**Background**

Paint shops carry their work on frames. Today two people lift these frames from the conveyor into the spray booths, and the weight and the pace are too much for them. We need a six-axis transfer robot, complete with its stand and the fork that carries the frames. It stands on the shop floor between the booths, outside the explosion zone. Its control cabinet exists and stands apart.

**Goals**

- Carry 180 kg at the tool flange, fork included. Frames travel in pairs, one each side of the flange, 140 kg together.
- Reach 2,702 mm from the swing axis to the wrist centre, with the frames held at about 1.2 m above the floor.
- Swing at least 160° each way, at 110°/s or more.
- Return to the frames' sockets within ±0.5 mm.
- Leave 210 mm clear height above the fork's carrying faces, for the work.
- Let a motor be changed on site without taking the arm apart.

**Constraints**

- Frame sockets: 33 mm round, open below, in two rows 390 mm apart, at 280 and 912 mm either side of the middle.
- Tool flange: ISO 9409-1-125-6-M10.
- Floor space for the feet: 1,250 x 1,150 mm. Total mass: 1,750 kg at most.
- The arm, off its stand, is moved by a lift truck with forks 150 x 65 mm, set 1,000 mm apart.
- Supply: 400 V three-phase, 5 kW. The user needs air at 6 bar and eight signal wires near the elbow.
- IP54. No silicone anywhere, since it spoils paint.
- 1,000 a year. This is a middle-priced machine: cost counts, but not before uptime.
- The maker has turning, milling, sheet-metal, welding and assembly shops. It buys castings, forgings, mouldings, gears, heat treatment, coatings and standard drive parts from outside.

# The design

**What the frames ask of the wrist**

A balanced pair puts little moment on the wrist, so the awkward cases decide. If one 70 kg frame is missing, the other hangs 0.6 m off centre: 70 x 9.81 x 0.6 = 410 N m. If the loaded fork tips on its side, 180 kg acts at most 0.49 m from the bend axis: 865 N m. I rate roll and bend at 1,000 N m.

**Reaching 2.7 m at booth height**

A shorter arm on a floor track fails on floor space. With feet 1,110 mm long, 1,250 mm leaves 140 mm of travel. So the arm is long and stands still.

The shoulder lies 325 mm ahead of the swing axis, the lower arm is 1,150 mm long, and the wrist lies 1,225 mm ahead of the elbow and 300 mm above it. With the lower arm 76° forward, the reach is 325 + 1,150 sin 76° + √(1,225² + 300²) = 2,702 mm. The carrying faces then stand 1.17 m above the floor. Bolted straight to the floor, the arm would hold them at 0.44 m, so the stand is 730 mm high.

**A gas spring instead of a ton of iron**

At full stretch the payload alone loads the shoulder with 180 x 9.81 x 2.38 = 4.2 kN m. With the arm's own weight I estimate 9.6 kN m. The largest drive that I want there gives 31.8 N m x 203.5 x 0.85 = 5.5 kN m.

A counterweight 0.6 m behind the shoulder would need 7,500 / (9.81 x 0.6) = 1,270 kg, which breaks the mass limit. A gas spring beside the lower arm pushes 28 kN on a lever of 0.269 m at 76°, which is 7.5 kN m. My estimate for the worst pose leaves the drive 5.4 kN m. With 0.1 kN m to spare on estimated weights, that isn't shown to fit. The parts have to be weighed, and the spring's force worked out for a cold and a hot shop; if the drive falls short, the spring must change.

**Three wrist motors behind the forearm**

Motors at the wrist would save the long shafts. They weigh 30 kg together, and 1.17 m further out they add 350 N m at the elbow and make the wrist bulky. I put them above the elbow, behind the forearm, and run three shafts through the forearm, one inside the other.

The innermost turns at up to 2,750 rpm. As a 22 x 2 mm tube it should first whirl at about 3,800 rpm. A solid 22 mm bar would whirl near 2,950, too close. At the wrist centre, mitre gears turn the bend and twist drives sideways. Three spur gears in the yoke's left cheek carry twist on towards the flange.

**Torque, axis by axis**

Every axis has a bought cycloidal reducer, whose own bearings carry the joint; at the bend axis a ball bearing between wrist body and left cheek helps. Three 5 kW motors drive the main axes and three 1.8 kW motors the wrist, each with a brake and an absolute encoder.

- Swing: the payload has 180 x 2.7² = 1,310 kg m², and the arm roughly doubles it. The peak of 7,800 N m gives about 3 rad/s². The ratio of 161 turns the motor at 3,360 rpm for 125°/s.
- Elbow: 180 kg on a fork held straight out is 180 x 9.81 x 1.75 = 3.1 kN m, and about 4.4 with the arm's own parts. The reducer is rated at 4.9.
- Roll and bend: 1,000 N m against 865.
- Twist: 618 N m turns the fork with its pair of frames, about 60 kg m², at 10 rad/s².

On the swing bearing I estimate 12 kN m at rest and 23 in an emergency stop. It allows 20 and 39.

**Iron up to the elbow, aluminium beyond**

At 1,000 a year, sand casting pays for patterns but not for die-casting tools of this size. It also gives the hollow shapes that would take many welds. Base, turning head and lower arm are ductile iron, which is more than twice as stiff as aluminium. The lower arm is a closed box with walls of about 15 mm. If the whole 7,800 N m of the swing's peak bent it sideways at its waist, it would see roughly 20 MPa.

Weight beyond the elbow loads two drives, so elbow housing, forearm and yoke are A356 aluminium. The small wrist body stays iron, because it holds two reducers and a bearing in little room.

The stand is welded from 150 mm square tube. Its top is faced, tapped and reamed after welding, since welding pulls it out of flat. The harness's brackets and guards are laser-cut sheet, bent where needed, without tools of their own. The spur gears of wrist and swing are hobbed and case-hardened. Their teeth aren't ground, so they are cut with backlash for the growth.

**Fourteen lines through the swing axis**

A loop outside the base would sweep the floor space. The harness rises through an 88 mm bore in the hollow swing reducer instead. Half a turn over 450 mm is 400° a metre, so the lines hang loose there, and motor and user cables shed their jackets. From the head it loops past shoulder and elbow in clamps. The rail on the lower arm passes 5 mm outside the gas spring.

A fixed stop would take away part of the full turn. The head's dog therefore pushes a slide along a rod to 36 mm past the middle, where a buffer holds it, 2° beyond ±180°.

**The fork**

Two 30 mm square aluminium tines carry eight cones at the sockets' spacing. A steel tube, 70 x 12.5 mm, joins them to the flange; 1,000 N m gives it 36 MPa. Each cone carries 172 N. At the fork plate's edge, 160 and 792 mm from the cones, a tine sees 36 MPa. Its outer cone sags about 6.5 mm, which has to be taught into the positions.

**Assembly and service**

The swing reducer, cable tube and head go onto the base first, then the base onto the stand. Shoulder, lower arm and the uncharged spring follow; the spring is charged once it is pinned. Forearm and wrist are built on the bench and bolted on whole. The harness comes near the end.

All motors are reached from outside, and each draws its pinion out through its own opening. For the wrist motors, the guard behind them comes off first. Because the brake leaves with the motor, the arm must be propped first. At the shoulder a prop from below isn't enough: without payload, the stretched arm's 9.6 - 4.2 = 5.4 kN m can't hold down the spring's 7.5. So the fork is unloaded, the elbow brings the arm's weight clearly to one side, and the prop goes under that side. Then the spring, still pinned, is emptied through its valve until the gauge shows nothing. Next the old motor's brake is released, before any of its screws, and the arm settles on the prop. There the stretched arm's whole 5.4 kN m rests, with 23 x 9.81 x 2.38 = 0.5 kN m from the empty fork, and nothing lifts it. The spring is charged again once the new motor's brake holds, which then bears 7.5 - 5.9 = 1.6 kN m, and the prop goes last. The service kit must hold the charging set with its gauge, and a label on the shoulder's motor must give this order; neither is in the model yet.

**Check against the brief**

- 180 kg: not met while the groove in the elbow housing is at its fatigue limit; after that, to be tested. By calculation the other axes' rated torques are enough; the shoulder's is in doubt, since its worst pose takes 5.4 of 5.5 kN m.
- Reach and height: met, 2,702 mm at 1.17 m.
- Swing: met, ±180° at 125°/s.
- ±0.5 mm: to be tested. Backlash at the swing gears alone is 0.24 / 140 / 34.6 x 3,614 = 0.18 mm at the outermost cones.
- Clear height: met, 237 mm under the screw heads at the flange. Socket spacing and tool flange: met.
- Feet: met, 1,110 x 1,010 mm. Mass: met, about 1,560 kg.
- Lift truck: met, with pockets of 169 x 84 mm, 1,004 mm apart.
- Motor change: met, but at the shoulder only once the charging set and the label exist. There the gas spring is emptied first, and stays in its place.
- Air and eight wires at the elbow: met, with a union for 10 bar and an eight-pin socket. 5 kW over a working cycle: to be tested. The swing's peak torque passes it from 5,000 / 7,800 = 0.64 rad/s, so the moves' power must be worked out first, and limited if need be.
- IP54: to be tested. Silicone: the sealant is free of it; bought parts are to be tested.
- Explosion zone: the stand is outside, but the motors aren't made for one. The buyer must say whether the arm enters it at the booths; if it does, the arm's electrical parts must be replaced by ones made for the zone.
- Cost: not costed. Uptime: open until the lives of reducers, gears and harness are worked out.

Weak spots, all still open:

- The bearing at the wrist's left cheek has a static safety of only about 0.7 at peak torque, if it takes the whole tilt. Unless the reducer's share proves large enough by calculation, a stronger bearing must go in.
- The groove under the wrist motors' plate is at its fatigue limit when the swing starts at peak with the arm drawn in. A crack there would drop the forearm and its load. The elbow housing needs a thicker wall here, worked out and fatigue-tested; the shoulder has only 0.1 kN m to spare for its weight.
- The thick rim at the lower arm's elbow end is fed through a thinner web, so the first casting must be cut open.
- The flange's dowel beside its pilot will make a few adapters need fitting. The adapter's round dowel hole should become a slot that points at the pilot.

**An arm that could break**

The model that follows doesn't have the elbow housing's thicker wall yet. This holds up its release.

design.py (build123d, millimetres) builds the pieces and their assembly, and ends with product, the parts list, where each made piece names the folder of its shop programs. Its other words: bodies: what moves as one, the first standing still; joins: how the copies of a body hold; joints: a tree, each at 0 in the pose drawn; stops: copies that meet at the end of a range; loops: pins that close a linkage; couples: gears, screws, belts and cables; order: each copy with the way it comes from, and how far; show: about six seconds of the product at work; stands: false if it is held, hung or bolted down; mounted: what a wall, door or bench holds; carries: the load of its use; yearly: how many are made in a year; spec: the ratings, loads, sizes and flows of such a product; drives: what moves each axis; tools: tool points with their payload; harnesses: wires and cables with their ends, holds and runs, cut to length. Part 1 of 5:

FILE: design.py
"""Six-axis transfer robot, 180 kg payload and 2702 reach, on its pedestal and with its fork."""

import math
from bisect import bisect
from collections import namedtuple
from functools import cache
from itertools import accumulate

from build123d import *


# ---------------------------------------------------------------- kinds of feature
# A feature's "at" lies on the finished face, with z pointing out of the metal.

X, Y, Z = Vector(1, 0, 0), Vector(0, 1, 0), Vector(0, 0, 1)
STOCK = 3  # machining stock on castings
DRAFT = 1.5
LEAD_IN = 0.5  # chamfer on seats, spigots and shaft ends
NOSE_ANGLE = 30  # of a shaft end that enters a seal against its lip, DIN 3760
SLIP, TIGHT = 0.04, 0.04  # on the diameter: play of a spigot, interference of a pressed shank
K5, M6, N7 = 0.01, -0.01, -0.02  # tight bearing seats: on a shaft, in a gear or tube, in a casting
G5, H6 = -0.01, 0.01  # sliding ones: on a shaft, in a housing; no ball bearing is tight on both rings
DRILL_POINT = 140

Thread = namedtuple("Thread", "pitch clearance head counterbore key")
METRIC = {3: Thread(0.5, 3.4, 5.5, 6.5, 2.5), 4: Thread(0.7, 4.5, 7, 8, 3), 5: Thread(0.8, 5.5, 8.5, 10, 4), 6: Thread(1, 6.6, 10, 11, 5),
          8: Thread(1.25, 9, 13, 15, 6), 10: Thread(1.5, 11, 16, 18, 8), 12: Thread(1.75, 13.5, 18, 20, 10), 16: Thread(2, 17.5, 24, 26, 14),
          20: Thread(2.5, 22, 30, 33, 17), 24: Thread(3, 26, 36, 40, 19)}

Flat = namedtuple("Flat", "name at width height over", defaults=(STOCK + 2,))  # a faced pad
Bore = namedtuple("Bore", "name at d depth fit spigot over", defaults=(0, False, 0, STOCK + 2))  # without a depth: a round face, left round a spigot
Drilled = namedtuple("Drilled", "name at spots d depth counterbore sunk reamed", defaults=(0, 0, False))
Tapped = namedtuple("Tapped", "name at spots d pitch depth")
Slot = namedtuple("Slot", "name at length width depth")  # along x, with round ends; its width is a fit
Keyseat = namedtuple("Keyseat", "name at key")
Key = namedtuple("Key", "width height length shaft_depth hub_depth")  # DIN 6885 A
# Steps of (diameter, length) up from z = 0; grooves of (diameter, z, width); the diameter that the top end tapers to.
Turned = namedtuple("Turned", "outer inner grooves bore_grooves nose", defaults=((), (), (), 0))
Gear = namedtuple("Gear", "module teeth blank key backlash")
Bend = namedtuple("Bend", "start end angle")  # the flange lies left of the line


class Screws(namedtuple("Screws", "name at spots size length grip sunk", defaults=(0,))):
    """A screwed joint. at: the face between the two pieces; the heads bear grip above it, sunk below the outside."""

    @property
    def places(self):
        return [self.at * Pos(x, y, self.grip) for x, y in self.spots]

    @property
    def holes(self):
        thread, through = METRIC[self.size], self.grip + self.sunk
        return Drilled(self.name, self.at * Pos(0, 0, through), self.spots, thread.clearance, through + 1, thread.counterbore if self.sunk else 0, self.sunk)

    @property
    def tapped(self):
        pitch = METRIC[self.size].pitch
        return Tapped(self.name, self.at, self.spots, self.size, pitch, math.ceil(self.length - self.grip + 2 * pitch))


def facing(origin, way, x=None):
    """A place at origin whose z points the given way."""
    return Location(Plane(origin, x_dir=x or (Y if abs(way.X) > 0.9 else X), z_dir=way))


def up(distance):
    return Pos(0, 0, distance)


def polar(radius, angle):
    return radius * math.cos(math.radians(angle)), radius * math.sin(math.radians(angle))


def ring(diameter, count, start=0):
    return [polar(diameter / 2, start + 360 * k / count) for k in range(count)]


def corners(x, y):
    return [(x, y), (-x, y), (-x, -y), (x, -y)]


def clusters(diameter, angles, start):
    """Holes in three groups, over the three posts of a reducer's carrier."""
    return [polar(diameter / 2, start + 120 * k + a) for k in range(3) for a in angles]


def meshing(teeth, angle, toward, mate_teeth):
    """The angle of a gear that meshes with one which stands at angle and sees it in the direction toward."""
    return toward + 180 - (180 - (toward - angle) * teeth) / mate_teeth


FLIP = Rot(180, 0, 0)

# ---------------------------------------------------------------- skeleton

AXES = ("swing", "shoulder", "elbow", "roll", "bend", "twist")
WRIST_AXES = AXES[3:]
PEDESTAL_H = 730
SHOULDER_X, SHOULDER_Z = 325, 650
ARM_L, FOREARM_RISE, FOREARM_L, WRIST_L = 1150, 300, 1225, 225
SHOULDER_ANGLE, ELBOW_ANGLE = 2, 30  # forward of upright; down from square
SHOULDER_RANGE, ELBOW_RANGE, OVERRUN = (-60, 76), (-90, 86), 2  # the controller's limits; the padded stops lie so far beyond them
BEND_ANGLE = 90 - SHOULDER_ANGLE - ELBOW_ANGLE  # the fork is level

BASE = up(PEDESTAL_H)  # of base and head
ARM = BASE * Pos(SHOULDER_X, 0, SHOULDER_Z) * Rot(0, SHOULDER_ANGLE, 0)
ELBOW = ARM * up(ARM_L) * Rot(0, ELBOW_ANGLE, 0)
WRIST = ELBOW * Pos(FOREARM_L, 0, FOREARM_RISE)
YOKE = WRIST * Rot(0, BEND_ANGLE - 90, 0)


def forearm_at(x):
    """On the forearm's axis, x ahead of the elbow, looking at the wrist."""
    return ELBOW * facing((x, 0, FOREARM_RISE), X)


# ---------------------------------------------------------------- pedestal

PEDESTAL_L, PEDESTAL_W, PEDESTAL_BACK = 860, 760, 30
TUBE, TUBE_WALL, TUBE_R = 150, 10, 15
TOP_T, TOP_STOCK = 25, 1.5  # the robot's four seats are faced after welding
LOW_RAIL_Z = 175
FOOT, FOOT_T, FOOT_REACH = 290, 20, 125
GUSSET_T, GUSSET_H, GUSSET_FOOT, GUSSET_TOP, GUSSET_IN = 12, 220, 112, 20, 58
ANCHOR_L, ANCHORS = 55, [(165, 165), (165, 15), (15, 165)]  # from the leg's middle
LEG_X, LEG_Y, LEG_L = (PEDESTAL_L - TUBE) / 2, (PEDESTAL_W - TUBE) / 2, PEDESTAL_H + TOP_STOCK - TOP_T - FOOT_T
RAIL_HEIGHTS = (LOW_RAIL_Z, FOOT_T + LEG_L - TUBE / 2)
LEGS = [Pos(x - PEDESTAL_BACK, y) * Rot(0, 0, 90 * k) for k, (x, y) in enumerate(corners(LEG_X, LEG_Y))]
GUSSETS = [facing((TUBE / 2, GUSSET_T - GUSSET_IN, FOOT_T), -Y), facing((-GUSSET_IN, TUBE / 2, FOOT_T), X)]
TOP_PLATE = BASE * up(TOP_STOCK - TOP_T)

# ---------------------------------------------------------------- motors, keys, bearings

Motor = namedtuple("Motor", "flange thick corner circle screw pilot body waist stator_end brake brake_end encoder length shoulder shaft shaft_end key end_screw")
KEY_10, KEY_6_LONG, KEY_6, KEY_5 = Key(10, 8, 50, 5, 3.3), Key(6, 6, 32, 3.5, 2.8), Key(6, 6, 20, 3.5, 2.8), Key(5, 5, 14, 3, 2.3)
OPEN_SEAT = KEY_5._replace(length=KEY_5.length + KEY_5.width)  # runs out at a shaft's end, for a key with square ends
MAIN_MOTOR = Motor(180, 18, 230, 200, 12, 114.3, 172, 176, 165, 160, 222, 112, 268, 8, 35, 68, KEY_10, 8)
WRIST_MOTOR = Motor(130, 12, 166, 145, 8, 110, 124, 128, 135, 116, 180, 80, 215, 8, 22, 58, KEY_6_LONG, 6)
PILOT_L, SHAFT_THREAD_L, ROTOR_TAIL_D = 6, 24, 20
POWER_SOCKET_D, ENCODER_SOCKET_D = 26, 14  # M23 and M12
POWER_SOCKET = {MAIN_MOTOR: facing((104, 31, 140), Y), WRIST_MOTOR: facing((80, 0, 100), Z)}
ENCODER_SOCKET = {MAIN_MOTOR: facing((68, 24, 244), Y), WRIST_MOTOR: Rot(0, 0, -35) * facing((60, 0, 198), X)}
BEARINGS = {"6002": (15, 32, 9), "6902": (15, 28, 7), "6807": (35, 47, 7), "6907": (35, 55, 10), "6007": (35, 62, 14),
            "6910": (50, 72, 12), "6911": (55, 80, 13), "6820": (100, 125, 13), "22210": (50, 90, 23)}
# The wrist's grease passes from inlet to outlet through the open bearings; the other ball bearings are sealed.
BEARING_KINDS = {"6002": "open deep groove ball", "6907": "open deep groove ball", "22210": "spherical roller"}
PRESSURE_ANGLE = 20
BACKLASH, WRIST_BACKLASH, SWING_BACKLASH = 0.04, 0.08, 0.12  # off each tooth; the larger pairs grow more in hardening
SHIM_T = 0.5  # behind each mitre gear; picked in steps of 0.05 to set its mesh
END_WASHER_T = 1.6  # ISO 7093 M6
STOP_PAD, TAPER_PLUG_L = (30, 25, 12), 8


def motor_screws(name, at, motor, length):
    return Screws(name, at, ring(motor.circle, 4, 45), motor.screw, length, motor.thick)


def motor_pilot(at, motor, depth=PILOT_L + 1):
    return Bore("motor pilot", at, motor.pilot, depth, True)


def grease_ports(at, spots, wall):
    return Tapped("grease port", at, spots, 10, 1, wall + 2)


def zero_mark(at):
    """One of two dots that stand in line when their axis is at zero."""
    return Drilled("zero mark", at, [(0, 0)], 4, 2)


def dowel_holes(at, spots, d, depth):
    return Drilled("dowel hole", at, spots, d, depth, reamed=True)


def pad_screw(at):
    return Screws("Pad screw", at, [(0, 0)], 6, 16, 4, STOP_PAD[2] - 4)


def spot_faces(holes, d):
    return [Bore(holes.name + " seat", holes.at * Pos(x, y), d) for x, y in holes.spots]


def rotor_of(pinion, motor):
    """The place of the rotor whose shoulder the pinion sits on."""
    return pinion * FLIP * up(motor.shoulder)


def keyseat(shaft, diameter, z, key):
    return Keyseat("keyseat", shaft * facing((diameter / 2, 0, z), X, Z), key)


def end_keyseats(shaft, start, end):
    return [keyseat(shaft, 15, z, OPEN_SEAT) for z in (start + KEY_5.length / 2, end - KEY_5.length / 2)]


def motor_keyseat(pinion, motor):
    return keyseat(pinion, motor.shaft, (motor.shaft_end - motor.shoulder) / 2, motor.key)


def key_in(seat):
    return seat.at * up(-seat.key.shaft_depth)


# ---------------------------------------------------------------- base and swing axis

BASE_L, BASE_W, BASE_FOOT_T, BASE_RELIEF, BASE_WALL = 600, 570, 32, 6, 16
DRUM_D, DRUM_H = 480, 195
BLOCK_X, BLOCK_W, BLOCK_H, BLOCK_DRAFT = 252, 290, 185, 1
BOX_BACK, BOX_FRONT, BOX_W, BOX_H = -485, -330, 470, 238
BOX_WINDOW = (396, 160)
POST_X, POST_L, POST_W, POST_LOW, POST_H = -297, 82, 128, 175, 291
BASE_WASHER_T = 3
BASE_SCREWS = Screws("Base screw", BASE, corners(265, 250) + corners(215, 250), 20, 55, BASE_FOOT_T - 2 + BASE_WASHER_T)
BASE_PADS, BASE_PAD = corners(236, 232), (120, 98)
BASE_DOWEL, BASE_DOWELS = (16, 40), corners(240, 210)[::2]
PANEL = BASE * facing((BOX_BACK, 0, (BOX_H + BASE_RELIEF) / 2), -X, -Y)
PANEL_SIZE, PANEL_T = (450, 216), 5
GASKET_SEAT, GASKET_DEPTH, GASKET_W, GASKET_T = (412, 176), 2, 6, 3  # the panel squeezes the foam by a third
FLOOR, FLOOR_D, FLOOR_T = BASE * up(BASE_RELIEF + 5) * FLIP, 492, 3  # closes the base from below
FLOOR_SCREWS = Screws("Floor screw", FLOOR, ring(472, 8, 22.5), 5, 8, FLOOR_T)
EARTH = BASE * Pos(BOX_FRONT - BASE_WALL, 60, BASE_RELIEF + BASE_WALL) * Rot(0, -BLOCK_DRAFT, 0) * facing((0, 0, 150), -X)  # a bare spot in the box
LOCK_WASHER_T, LUG_T = 0.7, 1  # DIN 6798 A 6.4, and the wire's ring on it
EARTH_SCREW = Screws("Earth screw", EARTH, [(0, 0)], 6, 10, LOCK_WASHER_T + LUG_T)
PANEL_SCREWS = Screws("Panel screw", PANEL, corners(212, 94) + corners(72, 94) + [(212, 0), (-212, 0)], 6, 14, PANEL_T)
# The swing's stop: the head's dog pushes a slide along a rod in the post
STOP_Z, STOP_SPAN, STOP_CHANNEL, STOP_BLOCK, STOP_SLIDE, STOP_SLIDE_TOP = 264, 118, (42, 234), (80, 50, 48), (35, 65, 30), 42
STOP_ROD, BUFFER, BUFFER_OUT, DOG = Turned([(25 - 2 * SLIP, 190)]), Turned([(40, 24)], [(25, 24)]), 8, (50, 22)
STOP = BASE * facing((POST_X, 0, STOP_Z), Y)
STOP_TRAVEL = (STOP_SPAN - STOP_SLIDE[2]) / 2 - BUFFER_OUT
STOP_BLOCKS = [STOP * side * up(STOP_SPAN / 2) for side in (Location(), FLIP)]
STOP_SCREWS = [Screws("Stop screw", at, ring(62, 2), 8, 55, 38, STOP_BLOCK[2] - 38) for at in STOP_BLOCKS]
STOP_BLOCK_CUTS = [Bore("buffer seat", STOP_BLOCKS[0] * FLIP, 44, BUFFER.outer[0][1] - BUFFER_OUT),
                   Bore("rod seat", STOP_BLOCKS[0] * up(BUFFER.outer[0][1] - BUFFER_OUT) * FLIP, 25, 20.2, True), STOP_SCREWS[0].holes]

# A reducer stands on its mounting face. Case and carrier: where each starts, and its steps.
Reducer = namedtuple("Reducer", "at case_from case carrier_from carrier o_ring")
SWING_REDUCER = Reducer(BASE * up(DRUM_H), -15, Turned([(380 - SLIP, 15), (436, 62), (404, 33)], [(351, 110)]),
                        -15, Turned([(350 - SLIP, 120)], [(151, 120)]), (375, 3, -7))
SWING_OUTPUT = SWING_REDUCER.at * up(105)
SWING_MOTOR_ANGLE = 200
SWING_CASE_SCREWS = Screws("Swing case screw", SWING_REDUCER.at, ring(412, 24, 7.5), 12, 60, 40, 55)
SWING_CARRIER_SCREWS = Screws("Swing carrier screw", SWING_OUTPUT * FLIP, [polar(160, 30 + 20 * k - SWING_MOTOR_ANGLE) for k in range(16)], 12, 130, 107, 13)
SWING_INPUT_AT = SWING_REDUCER.at * up(SWING_REDUCER.carrier_from)
SWING_INPUT = Turned([(150, 124), (170, 18), (136 - SLIP, 5)], [(125 + M6, 13), (119, 116), (125 + M6, 18)])  # runs on two bearings on the cable tube
SWING_WHEEL = Gear(2.5, 112, Turned([(285, 22)], [(136, 12), (250, 10)]), None, SWING_BACKLASH)
SWING_PINION = Gear(2.5, 24, Turned([(52, 37), (65, 24)], [(35, 61)]), KEY_10, SWING_BACKLASH)
SWING_WHEEL_AT = SWING_OUTPUT * up(22)
SWING_WHEEL_SCREWS = Screws("Swing wheel screw", SWING_WHEEL_AT, ring(153, 8), 8, 25, 12)
SWING_MOTOR_XY = polar(SWING_WHEEL.module * (SWING_WHEEL.teeth + SWING_PINION.teeth) / 2, SWING_MOTOR_ANGLE)
SWING_MOTOR_Z = 390
SWING_MOTOR = BASE * Pos(*SWING_MOTOR_XY, SWING_MOTOR_Z) * Rot(0, 0, 180)
SWING_PINION_AT = SWING_MOTOR * up(-MAIN_MOTOR.shoulder) * Rot(0, 0, meshing(SWING_WHEEL.teeth, 0, SWING_MOTOR_ANGLE, SWING_PINION.teeth)) * FLIP
SWING_MOTOR_SCREWS = motor_screws("Main motor screw", SWING_MOTOR, MAIN_MOTOR, 35)
SWING_WASHER = Turned([(46, 4)], [(9, 4)])
# A pan closes the swing's grease room from below. It is centred in the reducer's own bore, and centres the cable tube.
PAN_Z, PAN_D, PAN_T, PAN_SPIGOT = 153, 424, 15, 5
PAN = BASE * up(PAN_Z + PAN_SPIGOT - PAN_T)
PAN_SCREWS = Screws("Pan screw", BASE * up(PAN_Z) * FLIP, ring(404, 12, 15), 8, 25, PAN_T - PAN_SPIGOT)
PAN_SEAT = Bore("pan seat", PAN_SCREWS.at, PAN_D + 4)
CABLE_TUBE, CABLE_TUBE_AT = Turned([(100 - SLIP, PAN_T), (136, 14), (106, 8), (100 + G5, 178)], [(88, 215)], [(97.5, 179, 1.6)], nose=94.5), PAN
TUBE_SPACER = Turned([(107, SWING_INPUT.inner[1][1])], [(101, SWING_INPUT.inner[1][1])])  # between the bearings' inner rings
CABLE_TUBE_SCREWS = Screws("Cable tube screw", PAN * up(PAN_T) * FLIP, ring(121, 6, 30), 6, 22, PAN_T)
PAN_CUTS = [Bore("joint face", BASE * up(PAN_Z), PAN_D + 4, spigot=380 - SLIP, over=PAN_SPIGOT), Bore("tube seat", PAN * up(PAN_T), 100, PAN_T + 0.5, True)]
PAN_HOLES = [PAN_SCREWS.holes, CABLE_TUBE_SCREWS.holes]
SWING_OUTLET = grease_ports(BASE * facing((0, 235.8, 168), Y), [(0, 0)], 10)
SWING_DRAIN = Drilled("grease way", SWING_OUTLET.at, [(0, 0)], 8, 48)

TOP_PLATE_SEATS = [Flat("robot seat", BASE * Pos(x, y), BASE_PAD[0] + 8, BASE_PAD[1] + 8) for x, y in BASE_PADS]
TOP_PLATE_HOLES = [BASE_SCREWS.tapped._replace(depth=TOP_T + 5), dowel_holes(BASE, BASE_DOWELS, BASE_DOWEL[0], TOP_T + 2)]
BASE_HOLES = Drilled("base screw", BASE * up(BASE_FOOT_T), BASE_SCREWS.spots, 22, BASE_FOOT_T + 1, 40, 2)
BASE_JIG = [BASE_HOLES, dowel_holes(BASE_HOLES.at, BASE_DOWELS, BASE_DOWEL[0], BASE_FOOT_T + 2), SWING_DRAIN, SWING_OUTLET,
            zero_mark(BASE * facing((POST_X - POST_L / 2 + 2, 0, POST_H - 10), -X)), *[screws.tapped for screws in (*STOP_SCREWS, EARTH_SCREW, PAN_SCREWS)]]
BASE_CUTS = [
    *[Flat("foot pad", BASE * Pos(x, y) * FLIP, BASE_PAD[0] + 8, BASE_PAD[1] + 8) for x, y in BASE_PADS], Bore("floor seat", FLOOR, FLOOR_D + 4, over=7), FLOOR_SCREWS.tapped,
    Bore("reducer face", SWING_REDUCER.at, DRUM_D), Bore("reducer pilot", SWING_REDUCER.at, 380, DRUM_H - PAN_Z + STOCK + 1, True), SWING_CASE_SCREWS.tapped,
    *[Flat("stop seat", BASE * Pos(POST_X, side * (STOP_SPAN / 2 + 15), BOX_H + 0.5), POST_L + 24, 30, 56) for side in (1, -1)],
    Flat("panel face", PANEL, BOX_W + 6, BOX_H, 8), Flat("gasket seat", PANEL * up(-GASKET_DEPTH), *GASKET_SEAT, 10), PANEL_SCREWS.tapped]

# ---------------------------------------------------------------- turning head and shoulder

DECK_L, DECK_W, DECK_LOW, DECK_TOP, DECK_WALL, DECK_TAIL = 510, 500, 312, 368, 18, (-365, 200)
HUB_D, HUB_LOW, GEAR_ROOM_D, GEAR_ROOM_TOP = 380, 295, 294, 349
PAD_Z = DECK_TOP + 4  # machined pads for guards and plugs
FIN_SLANT = -9  # the fin runs from the rear left to the middle of the front
# Height; from and to along the fin; from and to across it; fullness.
FIN = [(DECK_LOW + 2, -246, 405, 72, 232, 3.6), (345, -252, 436, 68, 238, 3.6), (385, -254, 444, 67, 241, 3.6), (480, -252, 432, 67, 246, 3.6),
       (540, -236, 436, 68, 246, 3.6), (600, -188, 446, 70, 244, 3.6), (680, -108, 446, 74, 240, 3.6), (740, -24, 424, 80, 234, 3.5),
       (785, 76, 384, 88, 222, 3.2), (806, 160, 346, 100, 208, 2.8), (814, 226, 306, 124, 184, 2.4)]
FIN_ROOM = [(DECK_TOP, -234, 420, 83, 224, 3.6), (480, -234, 412, 83, 230, 3.6), (535, -218, 416, 84, 230, 3.6), (590, -172, 420, 86, 228, 3.6),
            (668, -94, 420, 90, 224, 3.6), (726, -12, 400, 96, 218, 3.5), (768, 86, 350, 104, 204, 3.2)]
FIN_WINDOW, FIN_HOLE = (-60, 470, 130), (160, 462, 76)  # x, z, diameter: on the inner side; through the outer wall
FIN_TAIL_HOLE = ((-180, 188, 480), 56)  # for the shoulder's cables
GROMMET = Turned([(62, 4), (FIN_TAIL_HOLE[1] + 1, 36), (62, 4)], [(18, 44)])  # grips them there
GROMMET_AT = BASE * facing(FIN_TAIL_HOLE[0], -X) * up(11)
FIN_BOSSES = Tapped("equipment boss", BASE * facing((-15, 260, 472), Y), corners(40, 30), 8, 1.25, 12)
SHOULDER_FACE_Y, SHOULDER_MOTOR_Y = 35, 100
SHOULDER_DRUM = [(0, 32), (200, 32), (200, 72), (176, 92), (158, 194), (0, 194)]  # radius, y
SHOULDER_ROOM = [(0, 20), (173, 20), (173, 52), (150, 52), (148, 70), (24, 70), (24, 103), (136, 103), (142, 260), (0, 260)]
BALANCER_Y, BALANCER_LOW, BALANCER_HIGH, BALANCER_BOSS_D = -150, (400, 380), (45, 735), 128  # pins: on the head, on the arm
BRACKET_X, BRACKET_Y, BRACKET_Z = 195, 255, 340
BRACKETS = [BASE * Pos(x, y, BRACKET_Z) * Rot(0, 0, math.copysign(90, y)) for x, y in corners(BRACKET_X, BRACKET_Y)]
BRACKET_FOOT = (22, 116, 58)
BRACKET_SCREWS = [Screws("Bracket bolt", at * facing((0, 0, 0), X), [(38, 0), (-38, 0)], 16, 45, BRACKET_FOOT[0] - 2) for at in BRACKETS]
POCKET_AT, POCKET, POCKET_W, POCKET_WALL = (247, 117), (195, 110), 72, 12
BRACKET_WEB = [(10, -24), (120, -36), (215, -36), (318, 68), (160, 68), (120, 46), (10, 26)]
BRACKET_EYE, BRACKET_WEB_T = [(208, 166), (338, 166), (273, 300)], 34

SHOULDER_REDUCER = Reducer(BASE * facing((SHOULDER_X, SHOULDER_FACE_Y, SHOULDER_Z), -Y), -18, Turned([(353 - SLIP, 18), (395, 30), (353, 74)], [(321, 122)]),
                           -18, Turned([(320 - SLIP, 133)], [(53, 35), (33, 98)]), (348, 3, -9))
SHOULDER_CASE_SCREWS = Screws("Shoulder case screw", SHOULDER_REDUCER.at, ring(375, 24), 12, 50, 30)
SHOULDER_MOTOR = BASE * facing((SHOULDER_X, SHOULDER_MOTOR_Y, SHOULDER_Z), Y) * Rot(0, 0, 60)
SHOULDER_MOTOR_SCREWS = motor_screws("Main motor screw", SHOULDER_MOTOR, MAIN_MOTOR, 35)
SHOULDER_INPUT_AT = SHOULDER_MOTOR * FLIP * up(MAIN_MOTOR.shoulder)
INPUT_GEAR_L = 134
SHOULDER_INPUT, ELBOW_INPUT = (Turned([(50, 70), (tips, INPUT_GEAR_L - 70)], [(35, 62), (9, INPUT_GEAR_L - 62)]) for tips in (32, 30))
SWING_PORTS = grease_ports(BASE * up(PAD_Z), [(60, -105), (120, -40)], PAD_Z - GEAR_ROOM_TOP)
SHOULDER_INLET = grease_ports(SHOULDER_MOTOR, [(-112, 0)], 30)

# ---------------------------------------------------------------- harness guards and clamps

GUARD_T, BEND_R, BEND_K = 5, 5, 0.42
BEND_ALLOWANCE = math.pi / 2 * (BEND_R + BEND_K * GUARD_T)
SETBACK = BEND_R + GUARD_T - BEND_ALLOWANCE / 2  # from a bend line to the outside of its flange
RAIL_Y = -262  # the face that the clamps beside the balancer stand on
HARNESS_SLEEVE = 55  # of cloth, and loose; the clamps grip the lines themselves
LINER_D, LINER_BORE, TAIL_LINER_BORE, LINER_L, LINER_SQUEEZE = 72, 29, 33, 76, 0.8
SADDLE_W, SADDLE_T, SADDLE_HOLES, SADDLE_L = 36, 3, 92, 108
COVER = BASE * facing((0, -156, PAD_Z), -Y)
COVER_SIDE, COVER_ROOF, GUARD_FOOT = [(-165, 0), (240, 0), (240, 48), (106, 158), (113, 170), (-67, 275), (-74, 263), (-165, 263)], 130, 42
COVER_SCREWS = Screws("Deck screw", BASE * up(PAD_Z), [(x, -183) for x in (-130, 40, 210)], 8, 16, GUARD_T)
LOOP_BRACKET = BASE * facing((0, RAIL_Y + GUARD_T, PAD_Z), -Y)
LOOP_BRACKET_SIDE = [(110, 0), (240, 0), (240, 20), (335, 20), (335, 110), (230, 205), (110, 150)]
LOOP_BRACKET_SCREWS = Screws("Deck screw", BASE * up(PAD_Z), [(x, -233) for x in (135, 215)], 8, 16, GUARD_T)
TAIL_BRACKET = BASE * facing((-312, 0, PAD_Z), -X, -Y)
TAIL_BRACKET_SIDE = [(-55, 0), (55, 0), (55, 60), (42, 190), (-42, 190), (-55, 60)]
TAIL_BRACKET_SCREWS = Screws("Deck screw", BASE * up(PAD_Z), [(-339, y) for y in (-38, 38)], 8, 16, GUARD_T)
RAIL_T, RAIL_X, RAIL_SIZE, RAIL_MID, RAIL_CLAMPS, RAIL_PAD_Y = 8, -24, (64, 580), 572, (330, 790), -158
RAIL = ARM * facing((0, RAIL_Y + RAIL_T, 0), -Y)
RAIL_POST = Turned([(24, RAIL_PAD_Y - RAIL_Y - RAIL_T)], [(11, RAIL_PAD_Y - RAIL_Y - RAIL_T)])
RAIL_SCREWS = Screws("Rail screw", ARM * facing((0, RAIL_PAD_Y, 0), -Y), [(-56, 620), (-40, 720), (RAIL_X, 845)], 10, 120, RAIL_PAD_Y - RAIL_Y)
ELBOW_GUARD_X = -112
ELBOW_GUARD = ELBOW * facing((ELBOW_GUARD_X, 0, 0), -X, -Y)
ELBOW_GUARD_BACK = [(-RAIL_Y, 180), (-RAIL_Y, 255), (228, 255), (228, 376), (0, 376), (-78, 280), (-78, 112), (-18, 112), (-18, 180)]
ELBOW_GUARD_WING = [(0, 180), (16, 180), (16, 70), (135, 70), (135, 190), (60, 255), (0, 255)]
ELBOW_GUARD_WINDOW, ELBOW_GUARD_PAD, ELBOW_GUARD_TIE = (135, 316, 140, 76), (-48, 136), (44, 316)
STAY_SPOT, STAY_D = (140, 196), 20  # a bar beside the motors props the guard's free end
ELBOW_GUARD_SPOTS = [(ELBOW_GUARD_PAD[0] + x, ELBOW_GUARD_PAD[1] + y) for x, y in corners(16, 11)]
ELBOW_GUARD_SCREWS = Screws("Elbow guard screw", ELBOW_GUARD, [*ELBOW_GUARD_SPOTS, STAY_SPOT], 8, 20, GUARD_T)
# A clamp stands on its bracket; the harness runs along its y.
CLAMPS = [TAIL_BRACKET * Pos(0, 118, GUARD_T) * Rot(0, 0, -90), LOOP_BRACKET * Pos(225, 110, GUARD_T) * Rot(0, 0, -48),
          *[RAIL * Pos(RAIL_X, z, RAIL_T) for z in RAIL_CLAMPS], ELBOW * facing((-32, RAIL_Y, 125), -Y) * Rot(0, 0, 22)]
CLAMP_SCREWS = [Screws("Clamp screw", at, ring(SADDLE_HOLES, 2), 5, 8, SADDLE_T) for at in CLAMPS]
DECK_PADS = COVER_SCREWS.spots + LOOP_BRACKET_SCREWS.spots + TAIL_BRACKET_SCREWS.spots + SWING_PORTS.spots

HEAD_PIN = BASE * facing((BALANCER_LOW[0], BALANCER_Y, BALANCER_LOW[1]), -Y)
SWING_SEAL = BASE * up(GEAR_ROOM_TOP - 1) * FLIP
# A hood turns with the head over the standing cable tube. Its gland shuts the base, and holds the harness on the axis.
HOOD, HOOD_AT = Turned([(110, 3), (104 + 2 * TIGHT, 15), (100, 182)], [(88, 200)]), SWING_SEAL * FLIP * up(12)
GLAND = Turned([(90, 26), (100, 4)], [(37, 30)])
GLAND_AT = HOOD_AT * up(HOOD.inner[0][1] - GLAND.outer[0][1])
# The shoulder's stop: two lugs on the arm's disc meet the pads of an anvil, which is screwed on astride the balancer's boss once the reducer is in.
ARM_PARTING, ARM_LUG, ARM_LUG_R, ARM_LUG_ANGLES, ANVIL_R, ANVIL_T = -88, (40, 50, 32), 193, (-178, 35), 198, 25
ANVIL, ANVIL_FOOT = BASE * facing((0, ARM_PARTING + ANVIL_T / 2, 0), -Y), [(494, 450), (494, 414), (400, 414), (400, 382), (290, 382)]
ANVIL_SCREWS = Screws("Anvil screw", ANVIL, [(311, 404), (472, 437)], 16, 55, ANVIL_T)
ARM_LUGS = [Rot(0, -angle, 0) * Pos(ARM_LUG_R, ARM_PARTING) for angle in ARM_LUG_ANGLES]
SHOULDER_PADS = [ARM * Rot(0, limit + side * OVERRUN - SHOULDER_ANGLE, 0) * lug * facing((ANVIL_R - ARM_LUG_R, 0, -side * (ARM_LUG[1] / 2 + STOP_PAD[2])), side * Z)
                 for lug, limit, side in zip(ARM_LUGS, SHOULDER_RANGE, (-1, 1))]
SHOULDER_MARK = Rot(0, 62, 0)
ANVIL_CUTS = [ANVIL_SCREWS.holes, *[pad_screw(at).tapped for at in SHOULDER_PADS],
              zero_mark(ARM * Rot(0, -SHOULDER_ANGLE, 0) * SHOULDER_MARK * facing((ANVIL_R - 6, ARM_PARTING - ANVIL_T / 2, 0), -Y))]
HEAD_JIG = [ANVIL_SCREWS.tapped, zero_mark(BASE * facing((DECK_TAIL[0], 0, DECK_LOW + 8), -X))]
HEAD_CUTS = [
    Bore("hub face", BASE * up(HUB_LOW) * FLIP, 452), Bore("carrier pilot", BASE * up(HUB_LOW) * FLIP, 350, 5, True), SWING_CARRIER_SCREWS.tapped,
    Bore("seal face", SWING_SEAL, 150), Bore("seal seat", SWING_SEAL, 120, 12, True), Bore("hood collar", HOOD_AT * FLIP, 111, 3),
    Bore("hood seat", HOOD_AT * up(3) * FLIP, 104, 17, True), Flat("dog", BASE * Pos(-POST_X, 0, HUB_LOW) * FLIP, DOG[0] + 12, DOG[1] + 12),
    Flat("swing motor face", SWING_MOTOR, 200, 200), motor_pilot(SWING_MOTOR, MAIN_MOTOR), Bore("pinion room", SWING_MOTOR, 76, 83), SWING_MOTOR_SCREWS.tapped,
    *[Bore("pad", BASE * Pos(x, y, PAD_Z), 34) for x, y in DECK_PADS], COVER_SCREWS.tapped, LOOP_BRACKET_SCREWS.tapped, TAIL_BRACKET_SCREWS.tapped, SWING_PORTS,
    Bore("reducer face", SHOULDER_REDUCER.at, 408, over=25), Bore("reducer pilot", SHOULDER_REDUCER.at, 353, 20, True), SHOULDER_CASE_SCREWS.tapped,
    Bore("balancer boss", HEAD_PIN, BALANCER_BOSS_D + 6), Bore("pin seat", HEAD_PIN, 50, 72, True),
    *[Bore("anvil seat", ANVIL * Pos(x, y), 46) for x, y in ANVIL_SCREWS.spots],
    Bore("shoulder motor face", SHOULDER_MOTOR, 256), motor_pilot(SHOULDER_MOTOR, MAIN_MOTOR), Bore("seal seat", SHOULDER_MOTOR * up(-PILOT_L - 1), 72, 13, True),
    Bore("input way", SHOULDER_MOTOR, 56, 32), SHOULDER_MOTOR_SCREWS.tapped, SHOULDER_INLET, *spot_faces(FIN_BOSSES, 28), FIN_BOSSES,
    *[Flat("bracket pad", screws.at, 130, 70) for screws in BRACKET_SCREWS], *[screws.tapped for screws in BRACKET_SCREWS]]
BRACKET_SEATS = [Flat("bolt seat", BRACKET_SCREWS[0].at * Pos(side * 46, 0, BRACKET_SCREWS[0].grip), 50, 90) for side in (1, -1)]
BRACKET_CUTS = [Flat("foot", BRACKET_SCREWS[0].at * FLIP, 132, 74), Drilled("bolt hole", BRACKET_SCREWS[0].at * FLIP, BRACKET_SCREWS[0].spots, 17.5, BRACKET_FOOT[0])]

# ---------------------------------------------------------------- lower arm and balancer

ARM_WALL = 15
# Along the arm; back and front; outer and inner side; fullness.
ARM_BEAM = [(70, -156, 156, -112, 4, 5), (200, -145, 147, -120, 15, 5), (350, -132, 138, -124, 14, 5), (550, -122, 130, -130, 6, 4.6),
            (750, -122, 126, -140, -12, 4.4), (900, -132, 128, -166, -32, 4.4), (1000, -144, 140, -176, -40, 4.4), (1080, -154, 152, -171, -46, 4.4),
            (ARM_L, -158, 158, -157, -52, 4.4)]
ARM_ROOM, WEB_RELIEF = (222, 966), 6
SHOULDER_DISC_D, SHOULDER_DISC_Y, SHOULDER_WEB_Y = 356, (-115, -72), -80  # outer face and rim; the carrier's face
ELBOW_DISC_D, ELBOW_DISC_Y, ELBOW_WEB_Y = 324, (-162, -65), (-150, -120)
ARM_GATE = (54, 15)
# The beam leaves the shoulder's disc in wide curves, round the reducer and under its two horns: the swing bends it there
ARM_ROOT_R, ARM_HORN_Z, ARM_HORN_R = 24, 150, 40
ARM_PAD = (BALANCER_HIGH[0] - 15, BALANCER_HIGH[1])  # round, on the inner side
# The elbow's stops: the gear case lands on a pad on the arm's front; a pad on a horn of the housing meets a peg on the arm's inner side
ARM_BUTTON, ARM_PEG, ARM_PEG_ANGLE, ARM_PEG_R, ARM_PEG_Y = facing((134, ARM_PARTING, 900), X, Z), 205, 239, 24, (-62, 8)
ELBOW_PADS = [ELBOW * Rot(0, OVERRUN - ELBOW_RANGE[0] - ARM_PEG_ANGLE, 0) * Pos(ARM_PEG, -8, -ARM_PEG_R - STOP_PAD[2]), ARM * ARM_BUTTON]
PAD_SCREWS = [pad_screw(at) for at in SHOULDER_PADS + ELBOW_PADS]
SHOULDER_OUTPUT = ARM * facing((0, SHOULDER_WEB_Y, 0), -Y)
ELBOW_OUTPUT = ARM * facing((0, ELBOW_WEB_Y[1], ARM_L), -Y)
ARM_PIN = ARM * facing((BALANCER_HIGH[0], BALANCER_Y, BALANCER_HIGH[1]), -Y)
SHOULDER_RIM_SCREWS = Screws("Shoulder rim screw", SHOULDER_OUTPUT, clusters(288, (-27.5, -16.5, -5.5, 5.5, 16.5, 27.5), 30), 12, 40, 22, 13)
SHOULDER_POST_SCREWS = Screws("Shoulder post screw", SHOULDER_OUTPUT, clusters(270, (-8, 8), -30), 16, 40, 18, 17)
ELBOW_RIM_SCREWS = Screws("Elbow rim screw", ELBOW_OUTPUT, clusters(224, (-24, -12, 0, 12, 24), 30), 10, 35, 19, 11)
ELBOW_POST_SCREWS = Screws("Elbow post screw", ELBOW_OUTPUT, clusters(172, (-18, 0, 18), 30), 12, 35, 17, 13)
SHOULDER_OUTLET = grease_ports(SHOULDER_OUTPUT * up(33), [(0, 0)], 33 - WEB_RELIEF)
ELBOW_OUTLET = grease_ports(ELBOW_OUTPUT * up(28), [(0, 0)], 28 - WEB_RELIEF)
ARM_CUTS = [
    Bore("shoulder rim", SHOULDER_OUTPUT * FLIP * up(8), SHOULDER_DISC_D + 8), Bore("shoulder pilot", SHOULDER_OUTPUT * FLIP * up(8), 320, 8, True),
    Bore("elbow cup", ELBOW_OUTPUT * FLIP * up(8), 288), Bore("elbow pilot", ELBOW_OUTPUT * FLIP * up(8), 255, 8, True),
    *spot_faces(SHOULDER_OUTLET, 20), *spot_faces(ELBOW_OUTLET, 20), SHOULDER_OUTLET, ELBOW_OUTLET,
    Bore("balancer boss", ARM_PIN, 110), Bore("pin seat", ARM_PIN, 50, 72, True),
    *[Bore("post pad", RAIL_SCREWS.at * Pos(x, y), 44, over=10) for x, y in RAIL_SCREWS.spots], RAIL_SCREWS.tapped._replace(depth=24)]
ARM_JIG = [SHOULDER_RIM_SCREWS.holes, SHOULDER_POST_SCREWS.holes, ELBOW_RIM_SCREWS.holes, ELBOW_POST_SCREWS.holes, PAD_SCREWS[3].tapped,
           zero_mark(ARM * SHOULDER_MARK * facing((160, SHOULDER_DISC_Y[0], 0), -Y)), zero_mark(ARM * facing((0, -74, ARM_L + ELBOW_DISC_D / 2), Z))]

GUARD_D, GUARD_L, CYLINDER_D, CYLINDER_L, ROD_D, ROD_L = 108, 460, 100, 420, 36, 480
PISTON_D, PISTON_L, CYLINDER_ROOM, STUD_D, STUD_L, STUD_PITCH = 70, 20, (94, 402), 20, 22, 1.5  # 9 to spare at dead centre, 17 at the stop
BALANCER_PIN = Turned([(50 + 2 * TIGHT, 66), (60, 34), (50 + K5, 22)])  # the shank is u6 in H7
PIN_SHANK, PIN_COLLAR = BALANCER_PIN.outer[0][1], BALANCER_PIN.outer[1][1]
PIN_WASHER = Turned([(60, 6)], [(13.5, 6)])
EYE_D, EYE_Z, EYE_MID, EYE_NECK, EYE_NECK_D = 124, (10, 78), 45, 82, 84
EYE_CAP = Turned([(90 - SLIP, 21), (118, 9)], [(82, 22)])
PINS = [HEAD_PIN, ARM_PIN]
BALANCER_WAY = ARM_PIN.position - HEAD_PIN.position
EYES = [facing(HEAD_PIN.position, -Y, BALANCER_WAY), facing(ARM_PIN.position, -Y, -BALANCER_WAY)]
EYE_ENDS = [at * facing((EYE_NECK, 0, EYE_MID), X) for at in EYES]
PIN_SCREWS = [Screws("Pin screw", at * up(PIN_COLLAR + 22), [(0, 0)], 12, 25, 7) for at in PINS]
EYE_CAP_SCREWS = [Screws("Eye cap screw", at * up(EYE_Z[1]), ring(105, 6, 30), 5, 12, 4, 5) for at in EYES]
EYE_CUTS = [Bore("cap face", EYE_CAP_SCREWS[0].at, EYE_D + 4, over=10), Bore("bearing seat", EYE_CAP_SCREWS[0].at, 90 + N7, EYE_Z[1] - PIN_COLLAR, True),
            Bore("seal seat", EYES[0] * up(PIN_COLLAR), 80, PIN_COLLAR - EYE_Z[0] + 1, True), EYE_CAP_SCREWS[0].tapped,
            Bore("neck face", EYE_ENDS[0], EYE_NECK_D + 8), Tapped("spring stud", EYE_ENDS[0], [(0, 0)], STUD_D, STUD_PITCH, STUD_L + 3)]

# ---------------------------------------------------------------- elbow

ELBOW_FACE_Y, ELBOW_MOTOR_Y = -25, 40
ELBOW_REDUCER = Reducer(ELBOW * facing((0, ELBOW_FACE_Y, 0), -Y), -15, Turned([(284 - SLIP, 15), (325, 37), (282, 47)], [(256, 99)]),
                        -24, Turned([(255 - SLIP, 119)], [(53, 42), (33, 77)]), (279, 3, -7))
ELBOW_CASE_SCREWS = Screws("Elbow case screw", ELBOW_REDUCER.at, ring(304, 24), 10, 50, 26, 11)
ELBOW_MOTOR = ELBOW * facing((0, ELBOW_MOTOR_Y, 0), Y) * Rot(0, 0, 225)
ELBOW_MOTOR_SCREWS = motor_screws("Main motor screw", ELBOW_MOTOR, MAIN_MOTOR, 35)
ELBOW_INPUT_AT = ELBOW_MOTOR * FLIP * up(MAIN_MOTOR.shoulder)
ELBOW_INLET = grease_ports(ELBOW_MOTOR, [(0, -106)], 35)
ELBOW_DRUM, ELBOW_DRUM_R = [(0, -28), (165, -28), (165, 10), (152, 22), (140, 84), (0, 84)], 6  # radius, y
ELBOW_ROOM = [(0, -30), (139, -30), (139, -11), (130, -11), (129, 5), (24, 5), (24, 43), (123, 43), (128, 170), (0, 170)]
# Above the elbow; back and front; right and left side; fullness.
ELBOW_NECK = [(-118, 30, 100, -18, 24, 2.6), (-60, 10, 184, -21, 66, 3), (20, 10, 252, -22, 96, 3.4), (100, 58, 293, -24, 116, 3.6),
              (120, 82, 299, -28, 122, 3.7), (150, 126, 303, -90, 132, 3.9), (175, 168, 303, -104, 139, 4.2), (215, 187, 303, -104, 148, 4.6),
              (260, 190, 300, -104, 151, 4.6)]  # the right side flares out under the gear case's floor
ELBOW_NECK_ROOM = [(-56, 120, 170, 4, 48, 2.8), (0, 130, 220, 0, 72, 3), (60, 132, 259, 2, 90, 3), (100, 150, 274, 4, 98, 3), (130, 198, 281, 6, 104, 3),
                   (160, 218, 283, 10, 108, 3), (190, 220, 283, 14, 110, 3)]  # the back wall, which is in tension, runs unbroken into the gear case
# The swing bends the neck where its back leaves the drum, so it is blended into the reducer's flange and into the motor's well
CROTCH_R, CROTCH_CORNER, CROTCH_SIZE, CROTCH_Y = 20, (0, 60), (180, 100), (-70, 6, 126)  # in x and z; across both steps
DRUM_STEPS = [[*ELBOW_DRUM[:4], (0, ELBOW_DRUM[3][1])], [(0, -9), (158, -9), *ELBOW_DRUM[4:]]]  # the flange; the well, run on into the flange
NECK_WINDOW, NECK_WINDOW_SIZE = Rot(0, -14, 0) * facing((110, 60, 0), X, Z), (64, 26)  # for the neck's core, from the motor's well
PLATE_RELIEF, PLATE_RELIEF_R = (186, 161.5), 12  # a cast groove under the motor plate, so that its face leaves no notch in the neck
HORN, HORN_W = [(-150, 164), (-20, 162), (-40, 140), (-112, 96)], 34
NECK_BOSSES = Tapped("equipment boss", ELBOW * facing((0, 130, 0), Y), [(234, -128), (214, -86)], 8, 1.25, 12)
GEAR_CASE, GEAR_CASE_R = [(-124, -134), (36, -134), (156, -76), (156, 76), (36, 134), (-124, 134)], 30  # across, up
GEAR_ROOM, GEAR_ROOM_R = [(-100, -112), (34, -112), (128, -36), (128, 64), (31, 112), (-100, 112)], 44
CASE_SOLE = 20  # the floor is so much deeper: it carries the right wall's load across to the neck
MOTOR_FACE_X, MOTOR_PLATE_T, CASE_ROOM_X, FOREARM_X = 165, 20, 291, 310
CASE_BACK_X = MOTOR_FACE_X + MOTOR_PLATE_T
FLARE_TIP = (CASE_BACK_X - 1, -82, 140)  # the groove's core ends the neck's flare blunt
TOOL_PAD = ELBOW * Pos(282, -20, FOREARM_RISE + 150)  # for the user's valves
TOOL_PAD_SIZE = (44, 150)
CASE_VENT = grease_ports(ELBOW * facing((266, GEAR_CASE[0][0], FOREARM_RISE + 64), -Y), [(0, 0)], GEAR_ROOM[0][0] - GEAR_CASE[0][0])

# ---------------------------------------------------------------- wrist drives behind the elbow and in the forearm

WRIST_MODULE, WRIST_CENTRES, FACE_W = 2, 84, 18
WRIST_MOTOR_ANGLES = (0, 126.6, -126.6)  # roll, bend, twist
ROLL_WHEEL_X, BEND_WHEEL_X, TWIST_WHEEL_X = 268, 236, 212
PINION_X = MOTOR_FACE_X + WRIST_MOTOR.shoulder
ROLL_WHEEL = Gear(WRIST_MODULE, 56, Turned([(116, FACE_W), (72, 10), (63, 1)], [(55, 29)]), KEY_6, WRIST_BACKLASH)
BEND_WHEEL = Gear(WRIST_MODULE, 51, Turned([(106, FACE_W), (54, 8), (43, 1)], [(35, 27)]), KEY_6, WRIST_BACKLASH)
TWIST_WHEEL = Gear(WRIST_MODULE, 46, Turned([(96, FACE_W), (23, 1)], [(15, 19)]), KEY_5, WRIST_BACKLASH)
PINION_SEAT_L = WRIST_MOTOR.shaft_end - WRIST_MOTOR.shoulder + 1


def wrist_pinion(wheel, wheel_x):
    teeth, hub = 2 * WRIST_CENTRES // WRIST_MODULE - wheel.teeth, wheel_x - 1 - PINION_X
    outer = [(40, hub), (WRIST_MODULE * (teeth + 2), FACE_W + 2)]
    room = hub + FACE_W + 2 - PINION_SEAT_L
    inner = [(29, room - 9), (32 + M6, 9)] if wheel is ROLL_WHEEL else [(29, room)]
    return Gear(WRIST_MODULE, teeth, Turned(outer, [(WRIST_MOTOR.shaft, PINION_SEAT_L), *inner]), KEY_6_LONG, WRIST_BACKLASH)

WRIST_WHEELS = (ROLL_WHEEL, BEND_WHEEL, TWIST_WHEEL)
ROLL_PINION, BEND_PINION, TWIST_PINION = WRIST_PINIONS = [wrist_pinion(*pair) for pair in zip(WRIST_WHEELS, (ROLL_WHEEL_X, BEND_WHEEL_X, TWIST_WHEEL_X))]
PINION_WASHER = Turned([(28, 3)], [(6.6, 3)])
# The long roll pinion has a bearing under its teeth, which slides onto a pin in the gear case's front wall.
PINION_PIN = Turned([(21, 3.8), (18 + TIGHT, 18), (15 + G5, 10)])
PINION_PIN_SEAT = forearm_at(FOREARM_X - 4) * Pos(*polar(WRIST_CENTRES, WRIST_MOTOR_ANGLES[0]))
WRIST_MOTORS = [forearm_at(MOTOR_FACE_X) * Pos(*polar(WRIST_CENTRES, a)) * FLIP * Rot(0, 0, turn) for a, turn in zip(WRIST_MOTOR_ANGLES, (90, 180, 180))]
WRIST_PINIONS_AT = [forearm_at(PINION_X) * Pos(*polar(WRIST_CENTRES, a)) * Rot(0, 0, meshing(wheel.teeth, 0, a, pinion.teeth))
                    for a, wheel, pinion in zip(WRIST_MOTOR_ANGLES, WRIST_WHEELS, WRIST_PINIONS)]
WRIST_MOTOR_SCREWS = [motor_screws("Wrist motor screw", at, WRIST_MOTOR, 25) for at in WRIST_MOTORS]
MOTOR_PLATE = forearm_at(CASE_BACK_X) * FLIP
MOTOR_PLATE_SCREWS = Screws("Motor plate screw", MOTOR_PLATE, [(x, s * y) for x, y in ((-113, 96), (24, 123), (92, 95), (145, 30)) for s in (1, -1)], 8, 25, 11, 9)
PLATE_DOWEL, PLATE_DOWELS = (8, 24), [(-113, 0), (58, -111)]  # they fix the three meshes' centres
GEAR_CASE_PORTS = grease_ports(MOTOR_PLATE * up(MOTOR_PLATE_T), [(45, 88), (45, -88)], MOTOR_PLATE_T)
STAY_L = MOTOR_FACE_X - ELBOW_GUARD_X
STAY, STAY_AT = Turned([(STAY_D, STAY_L)]), ELBOW_GUARD * Pos(*STAY_SPOT) * FLIP
STAY_SCREW = Screws("Stay screw", STAY_AT * up(STAY_L), [(0, 0)], 8, 35, MOTOR_PLATE_T)
STAY_CUTS = [ELBOW_GUARD_SCREWS.tapped._replace(spots=[STAY_SPOT]), STAY_SCREW.tapped]
MOTOR_PLATE_SEATS = [motor_pilot(at, WRIST_MOTOR, MOTOR_PLATE_T + 0.5) for at in WRIST_MOTORS]
# A hole centres the plate on the first dowel; a slot that points at this hole clocks it on the second
PLATE_DOWEL_DEPTH, PLATE_SLOT_L = 12, 10
PLATE_HOLE_AT, PLATE_SLOT_AT = (MOTOR_PLATE * Pos(x, y) * FLIP for x, y in PLATE_DOWELS)
MOTOR_PLATE_LOCATORS = [dowel_holes(PLATE_HOLE_AT, [(0, 0)], PLATE_DOWEL[0], PLATE_DOWEL_DEPTH),
                        Slot("dowel slot", facing(PLATE_SLOT_AT.position, PLATE_SLOT_AT.z_axis.direction, PLATE_SLOT_AT.position - PLATE_HOLE_AT.position),
                             PLATE_SLOT_L, PLATE_DOWEL[0], PLATE_DOWEL_DEPTH)]
MOTOR_PLATE_HOLES = [*[screws.tapped._replace(depth=MOTOR_PLATE_T + 3) for screws in WRIST_MOTOR_SCREWS], MOTOR_PLATE_SCREWS.holes, STAY_SCREW.holes, GEAR_CASE_PORTS]

SPIGOT_X, SPIGOT_D, ROLL_X = 297, 130, 1005
END_STOCK = STOCK + 2  # the draft is taken out of it
FOREARM_SKIN = [(SPIGOT_D / 2 + STOCK, SPIGOT_X - END_STOCK), (SPIGOT_D / 2 + STOCK, FOREARM_X - END_STOCK), (119, FOREARM_X - END_STOCK), (119, 332),
                (93, 338), (92, 452),
                (81, 466), (74, 878), (92, 896), (93, 976), (99, 978), (99, ROLL_X + END_STOCK)]  # radius, x
FOREARM_ROOM = [(31, SPIGOT_X - END_STOCK), (31, 324), (78, 340), (80, 446), (70, 462), (63, 884), (75, 900), (75, ROLL_X + END_STOCK)]
FOREARM = forearm_at(0)
FOREARM_PAD, FOREARM_PAD_X, FOREARM_PAD_R = (44, 76), 934, 101  # over and under the roll reducer
# The two holes beside the roll pinion open into the gear case; their screws are set in thread sealant
FOREARM_SCREWS = Screws("Forearm screw", forearm_at(FOREARM_X), ring(214, 16, 11.25), 10, 40, 21)
RETAINER = forearm_at(SPIGOT_X) * FLIP
RETAINER_D, RETAINER_BORE, RETAINER_T = 104, 75, 3
RETAINER_SCREWS = Screws("Retainer screw", RETAINER, ring(92, 3, 60), 5, 12, RETAINER_T)
ROLL_REDUCER = Reducer(forearm_at(ROLL_X), -45, Turned([(156 - SLIP, 45), (196, 15), (182, 11)], [(141, 71)]), -45,
                       Turned([(140 - SLIP, 78)], [(55, 27.9), (62.1, 20.2), (55, 29.9)]), (153, 2, -8))
ROLL_OUTPUT = ROLL_REDUCER.at * up(33)
ROLL_INPUT_X = 925
ROLL_INPUT = Turned([(70, 33), (54, 30), (62, 20), (54, 22)], [(55, 30), (44, 75)])
ROLL_CASE_SCREWS = Screws("Roll case screw", ROLL_REDUCER.at, ring(178, 16, 11.25), 8, 35, 15, 11)
ROLL_CARRIER_SCREWS = Screws("Roll carrier screw", ROLL_OUTPUT * FLIP, ring(110, 16, 11.25), 8, 80, 68, 10)
ELBOW_CUTS = [
    Bore("reducer face", ELBOW_REDUCER.at, 334), Bore("reducer pilot", ELBOW_REDUCER.at, 284, 17, True), ELBOW_CASE_SCREWS.tapped,
    Bore("elbow motor face", ELBOW_MOTOR, 240), motor_pilot(ELBOW_MOTOR, MAIN_MOTOR), Bore("seal seat", ELBOW_MOTOR * up(-PILOT_L - 1), 72, 13, True),
    Bore("input way", ELBOW_MOTOR, 56, 37), ELBOW_MOTOR_SCREWS.tapped, ELBOW_INLET, *spot_faces(NECK_BOSSES, 28), NECK_BOSSES,
    Flat("motor plate face", MOTOR_PLATE * Pos(16, 0), 344, 269), dowel_holes(MOTOR_PLATE, PLATE_DOWELS, PLATE_DOWEL[0], 15),
    Flat("guard pad", ELBOW_GUARD * Pos(*ELBOW_GUARD_PAD), 68, 56, 10), ELBOW_GUARD_SCREWS.tapped._replace(spots=ELBOW_GUARD_SPOTS),
    Bore("forearm face", FOREARM_SCREWS.at, 252), Bore("forearm pilot", FOREARM_SCREWS.at, SPIGOT_D, FOREARM_X - CASE_ROOM_X + 1, True), FOREARM_SCREWS.tapped,
    Bore("pin head", PINION_PIN_SEAT * up(4), 22, 4), Drilled("pin seat", PINION_PIN_SEAT, [(0, 0)], 18, 17, reamed=True),
    Flat("tool pad", TOOL_PAD, TOOL_PAD_SIZE[0] + 12, TOOL_PAD_SIZE[1] + 12), Tapped("tool pad", TOOL_PAD, [(0, -55), (0, 55)], 8, 1.25, 16)]
ELBOW_JIG = [MOTOR_PLATE_SCREWS.tapped, PAD_SCREWS[2].tapped, CASE_VENT, zero_mark(ELBOW * facing((0, -16, ELBOW_DRUM[1][0]), Z))]
FOREARM_CUTS = [
    Bore("spigot end", RETAINER, SPIGOT_D + 12, over=6), Bore("flange face", FOREARM_SCREWS.at * FLIP, 244, spigot=SPIGOT_D - SLIP, over=FOREARM_X - SPIGOT_X),
    Bore("bearing seat", RETAINER, 80 + H6, 13, True), Bore("seal seat", RETAINER * up(-13), 75, 10, True), Bore("shaft way", RETAINER, 68, 30), RETAINER_SCREWS.tapped,
    Drilled("forearm screw", FOREARM_SCREWS.at * FLIP, FOREARM_SCREWS.spots, 11, FOREARM_SCREWS.grip + 1),
    Bore("reducer face", ROLL_REDUCER.at, 204, over=6), Bore("reducer pilot", ROLL_REDUCER.at, 156, 48, True), ROLL_CASE_SCREWS.tapped]
FOREARM_JIG = [zero_mark(FOREARM * facing((-FOREARM_SKIN[-1][0], 0, ROLL_X - 8), -X))]
FOREARM_SEAT = Bore("screw seat", FOREARM_SCREWS.at * up(FOREARM_SCREWS.grip), 244, spigot=190, over=9)

TIP = 5  # a tube stands this far out of its gear, for the circlip
BIG_MITRE, SMALL_MITRE = (2.5, 34, 16), (2, 20, 9)  # module, teeth, face width
BIG_MITRE_SEAT, SMALL_MITRE_SEAT = (37, 70), (16, 32)  # from the apex to the clamped face and to the hub's end
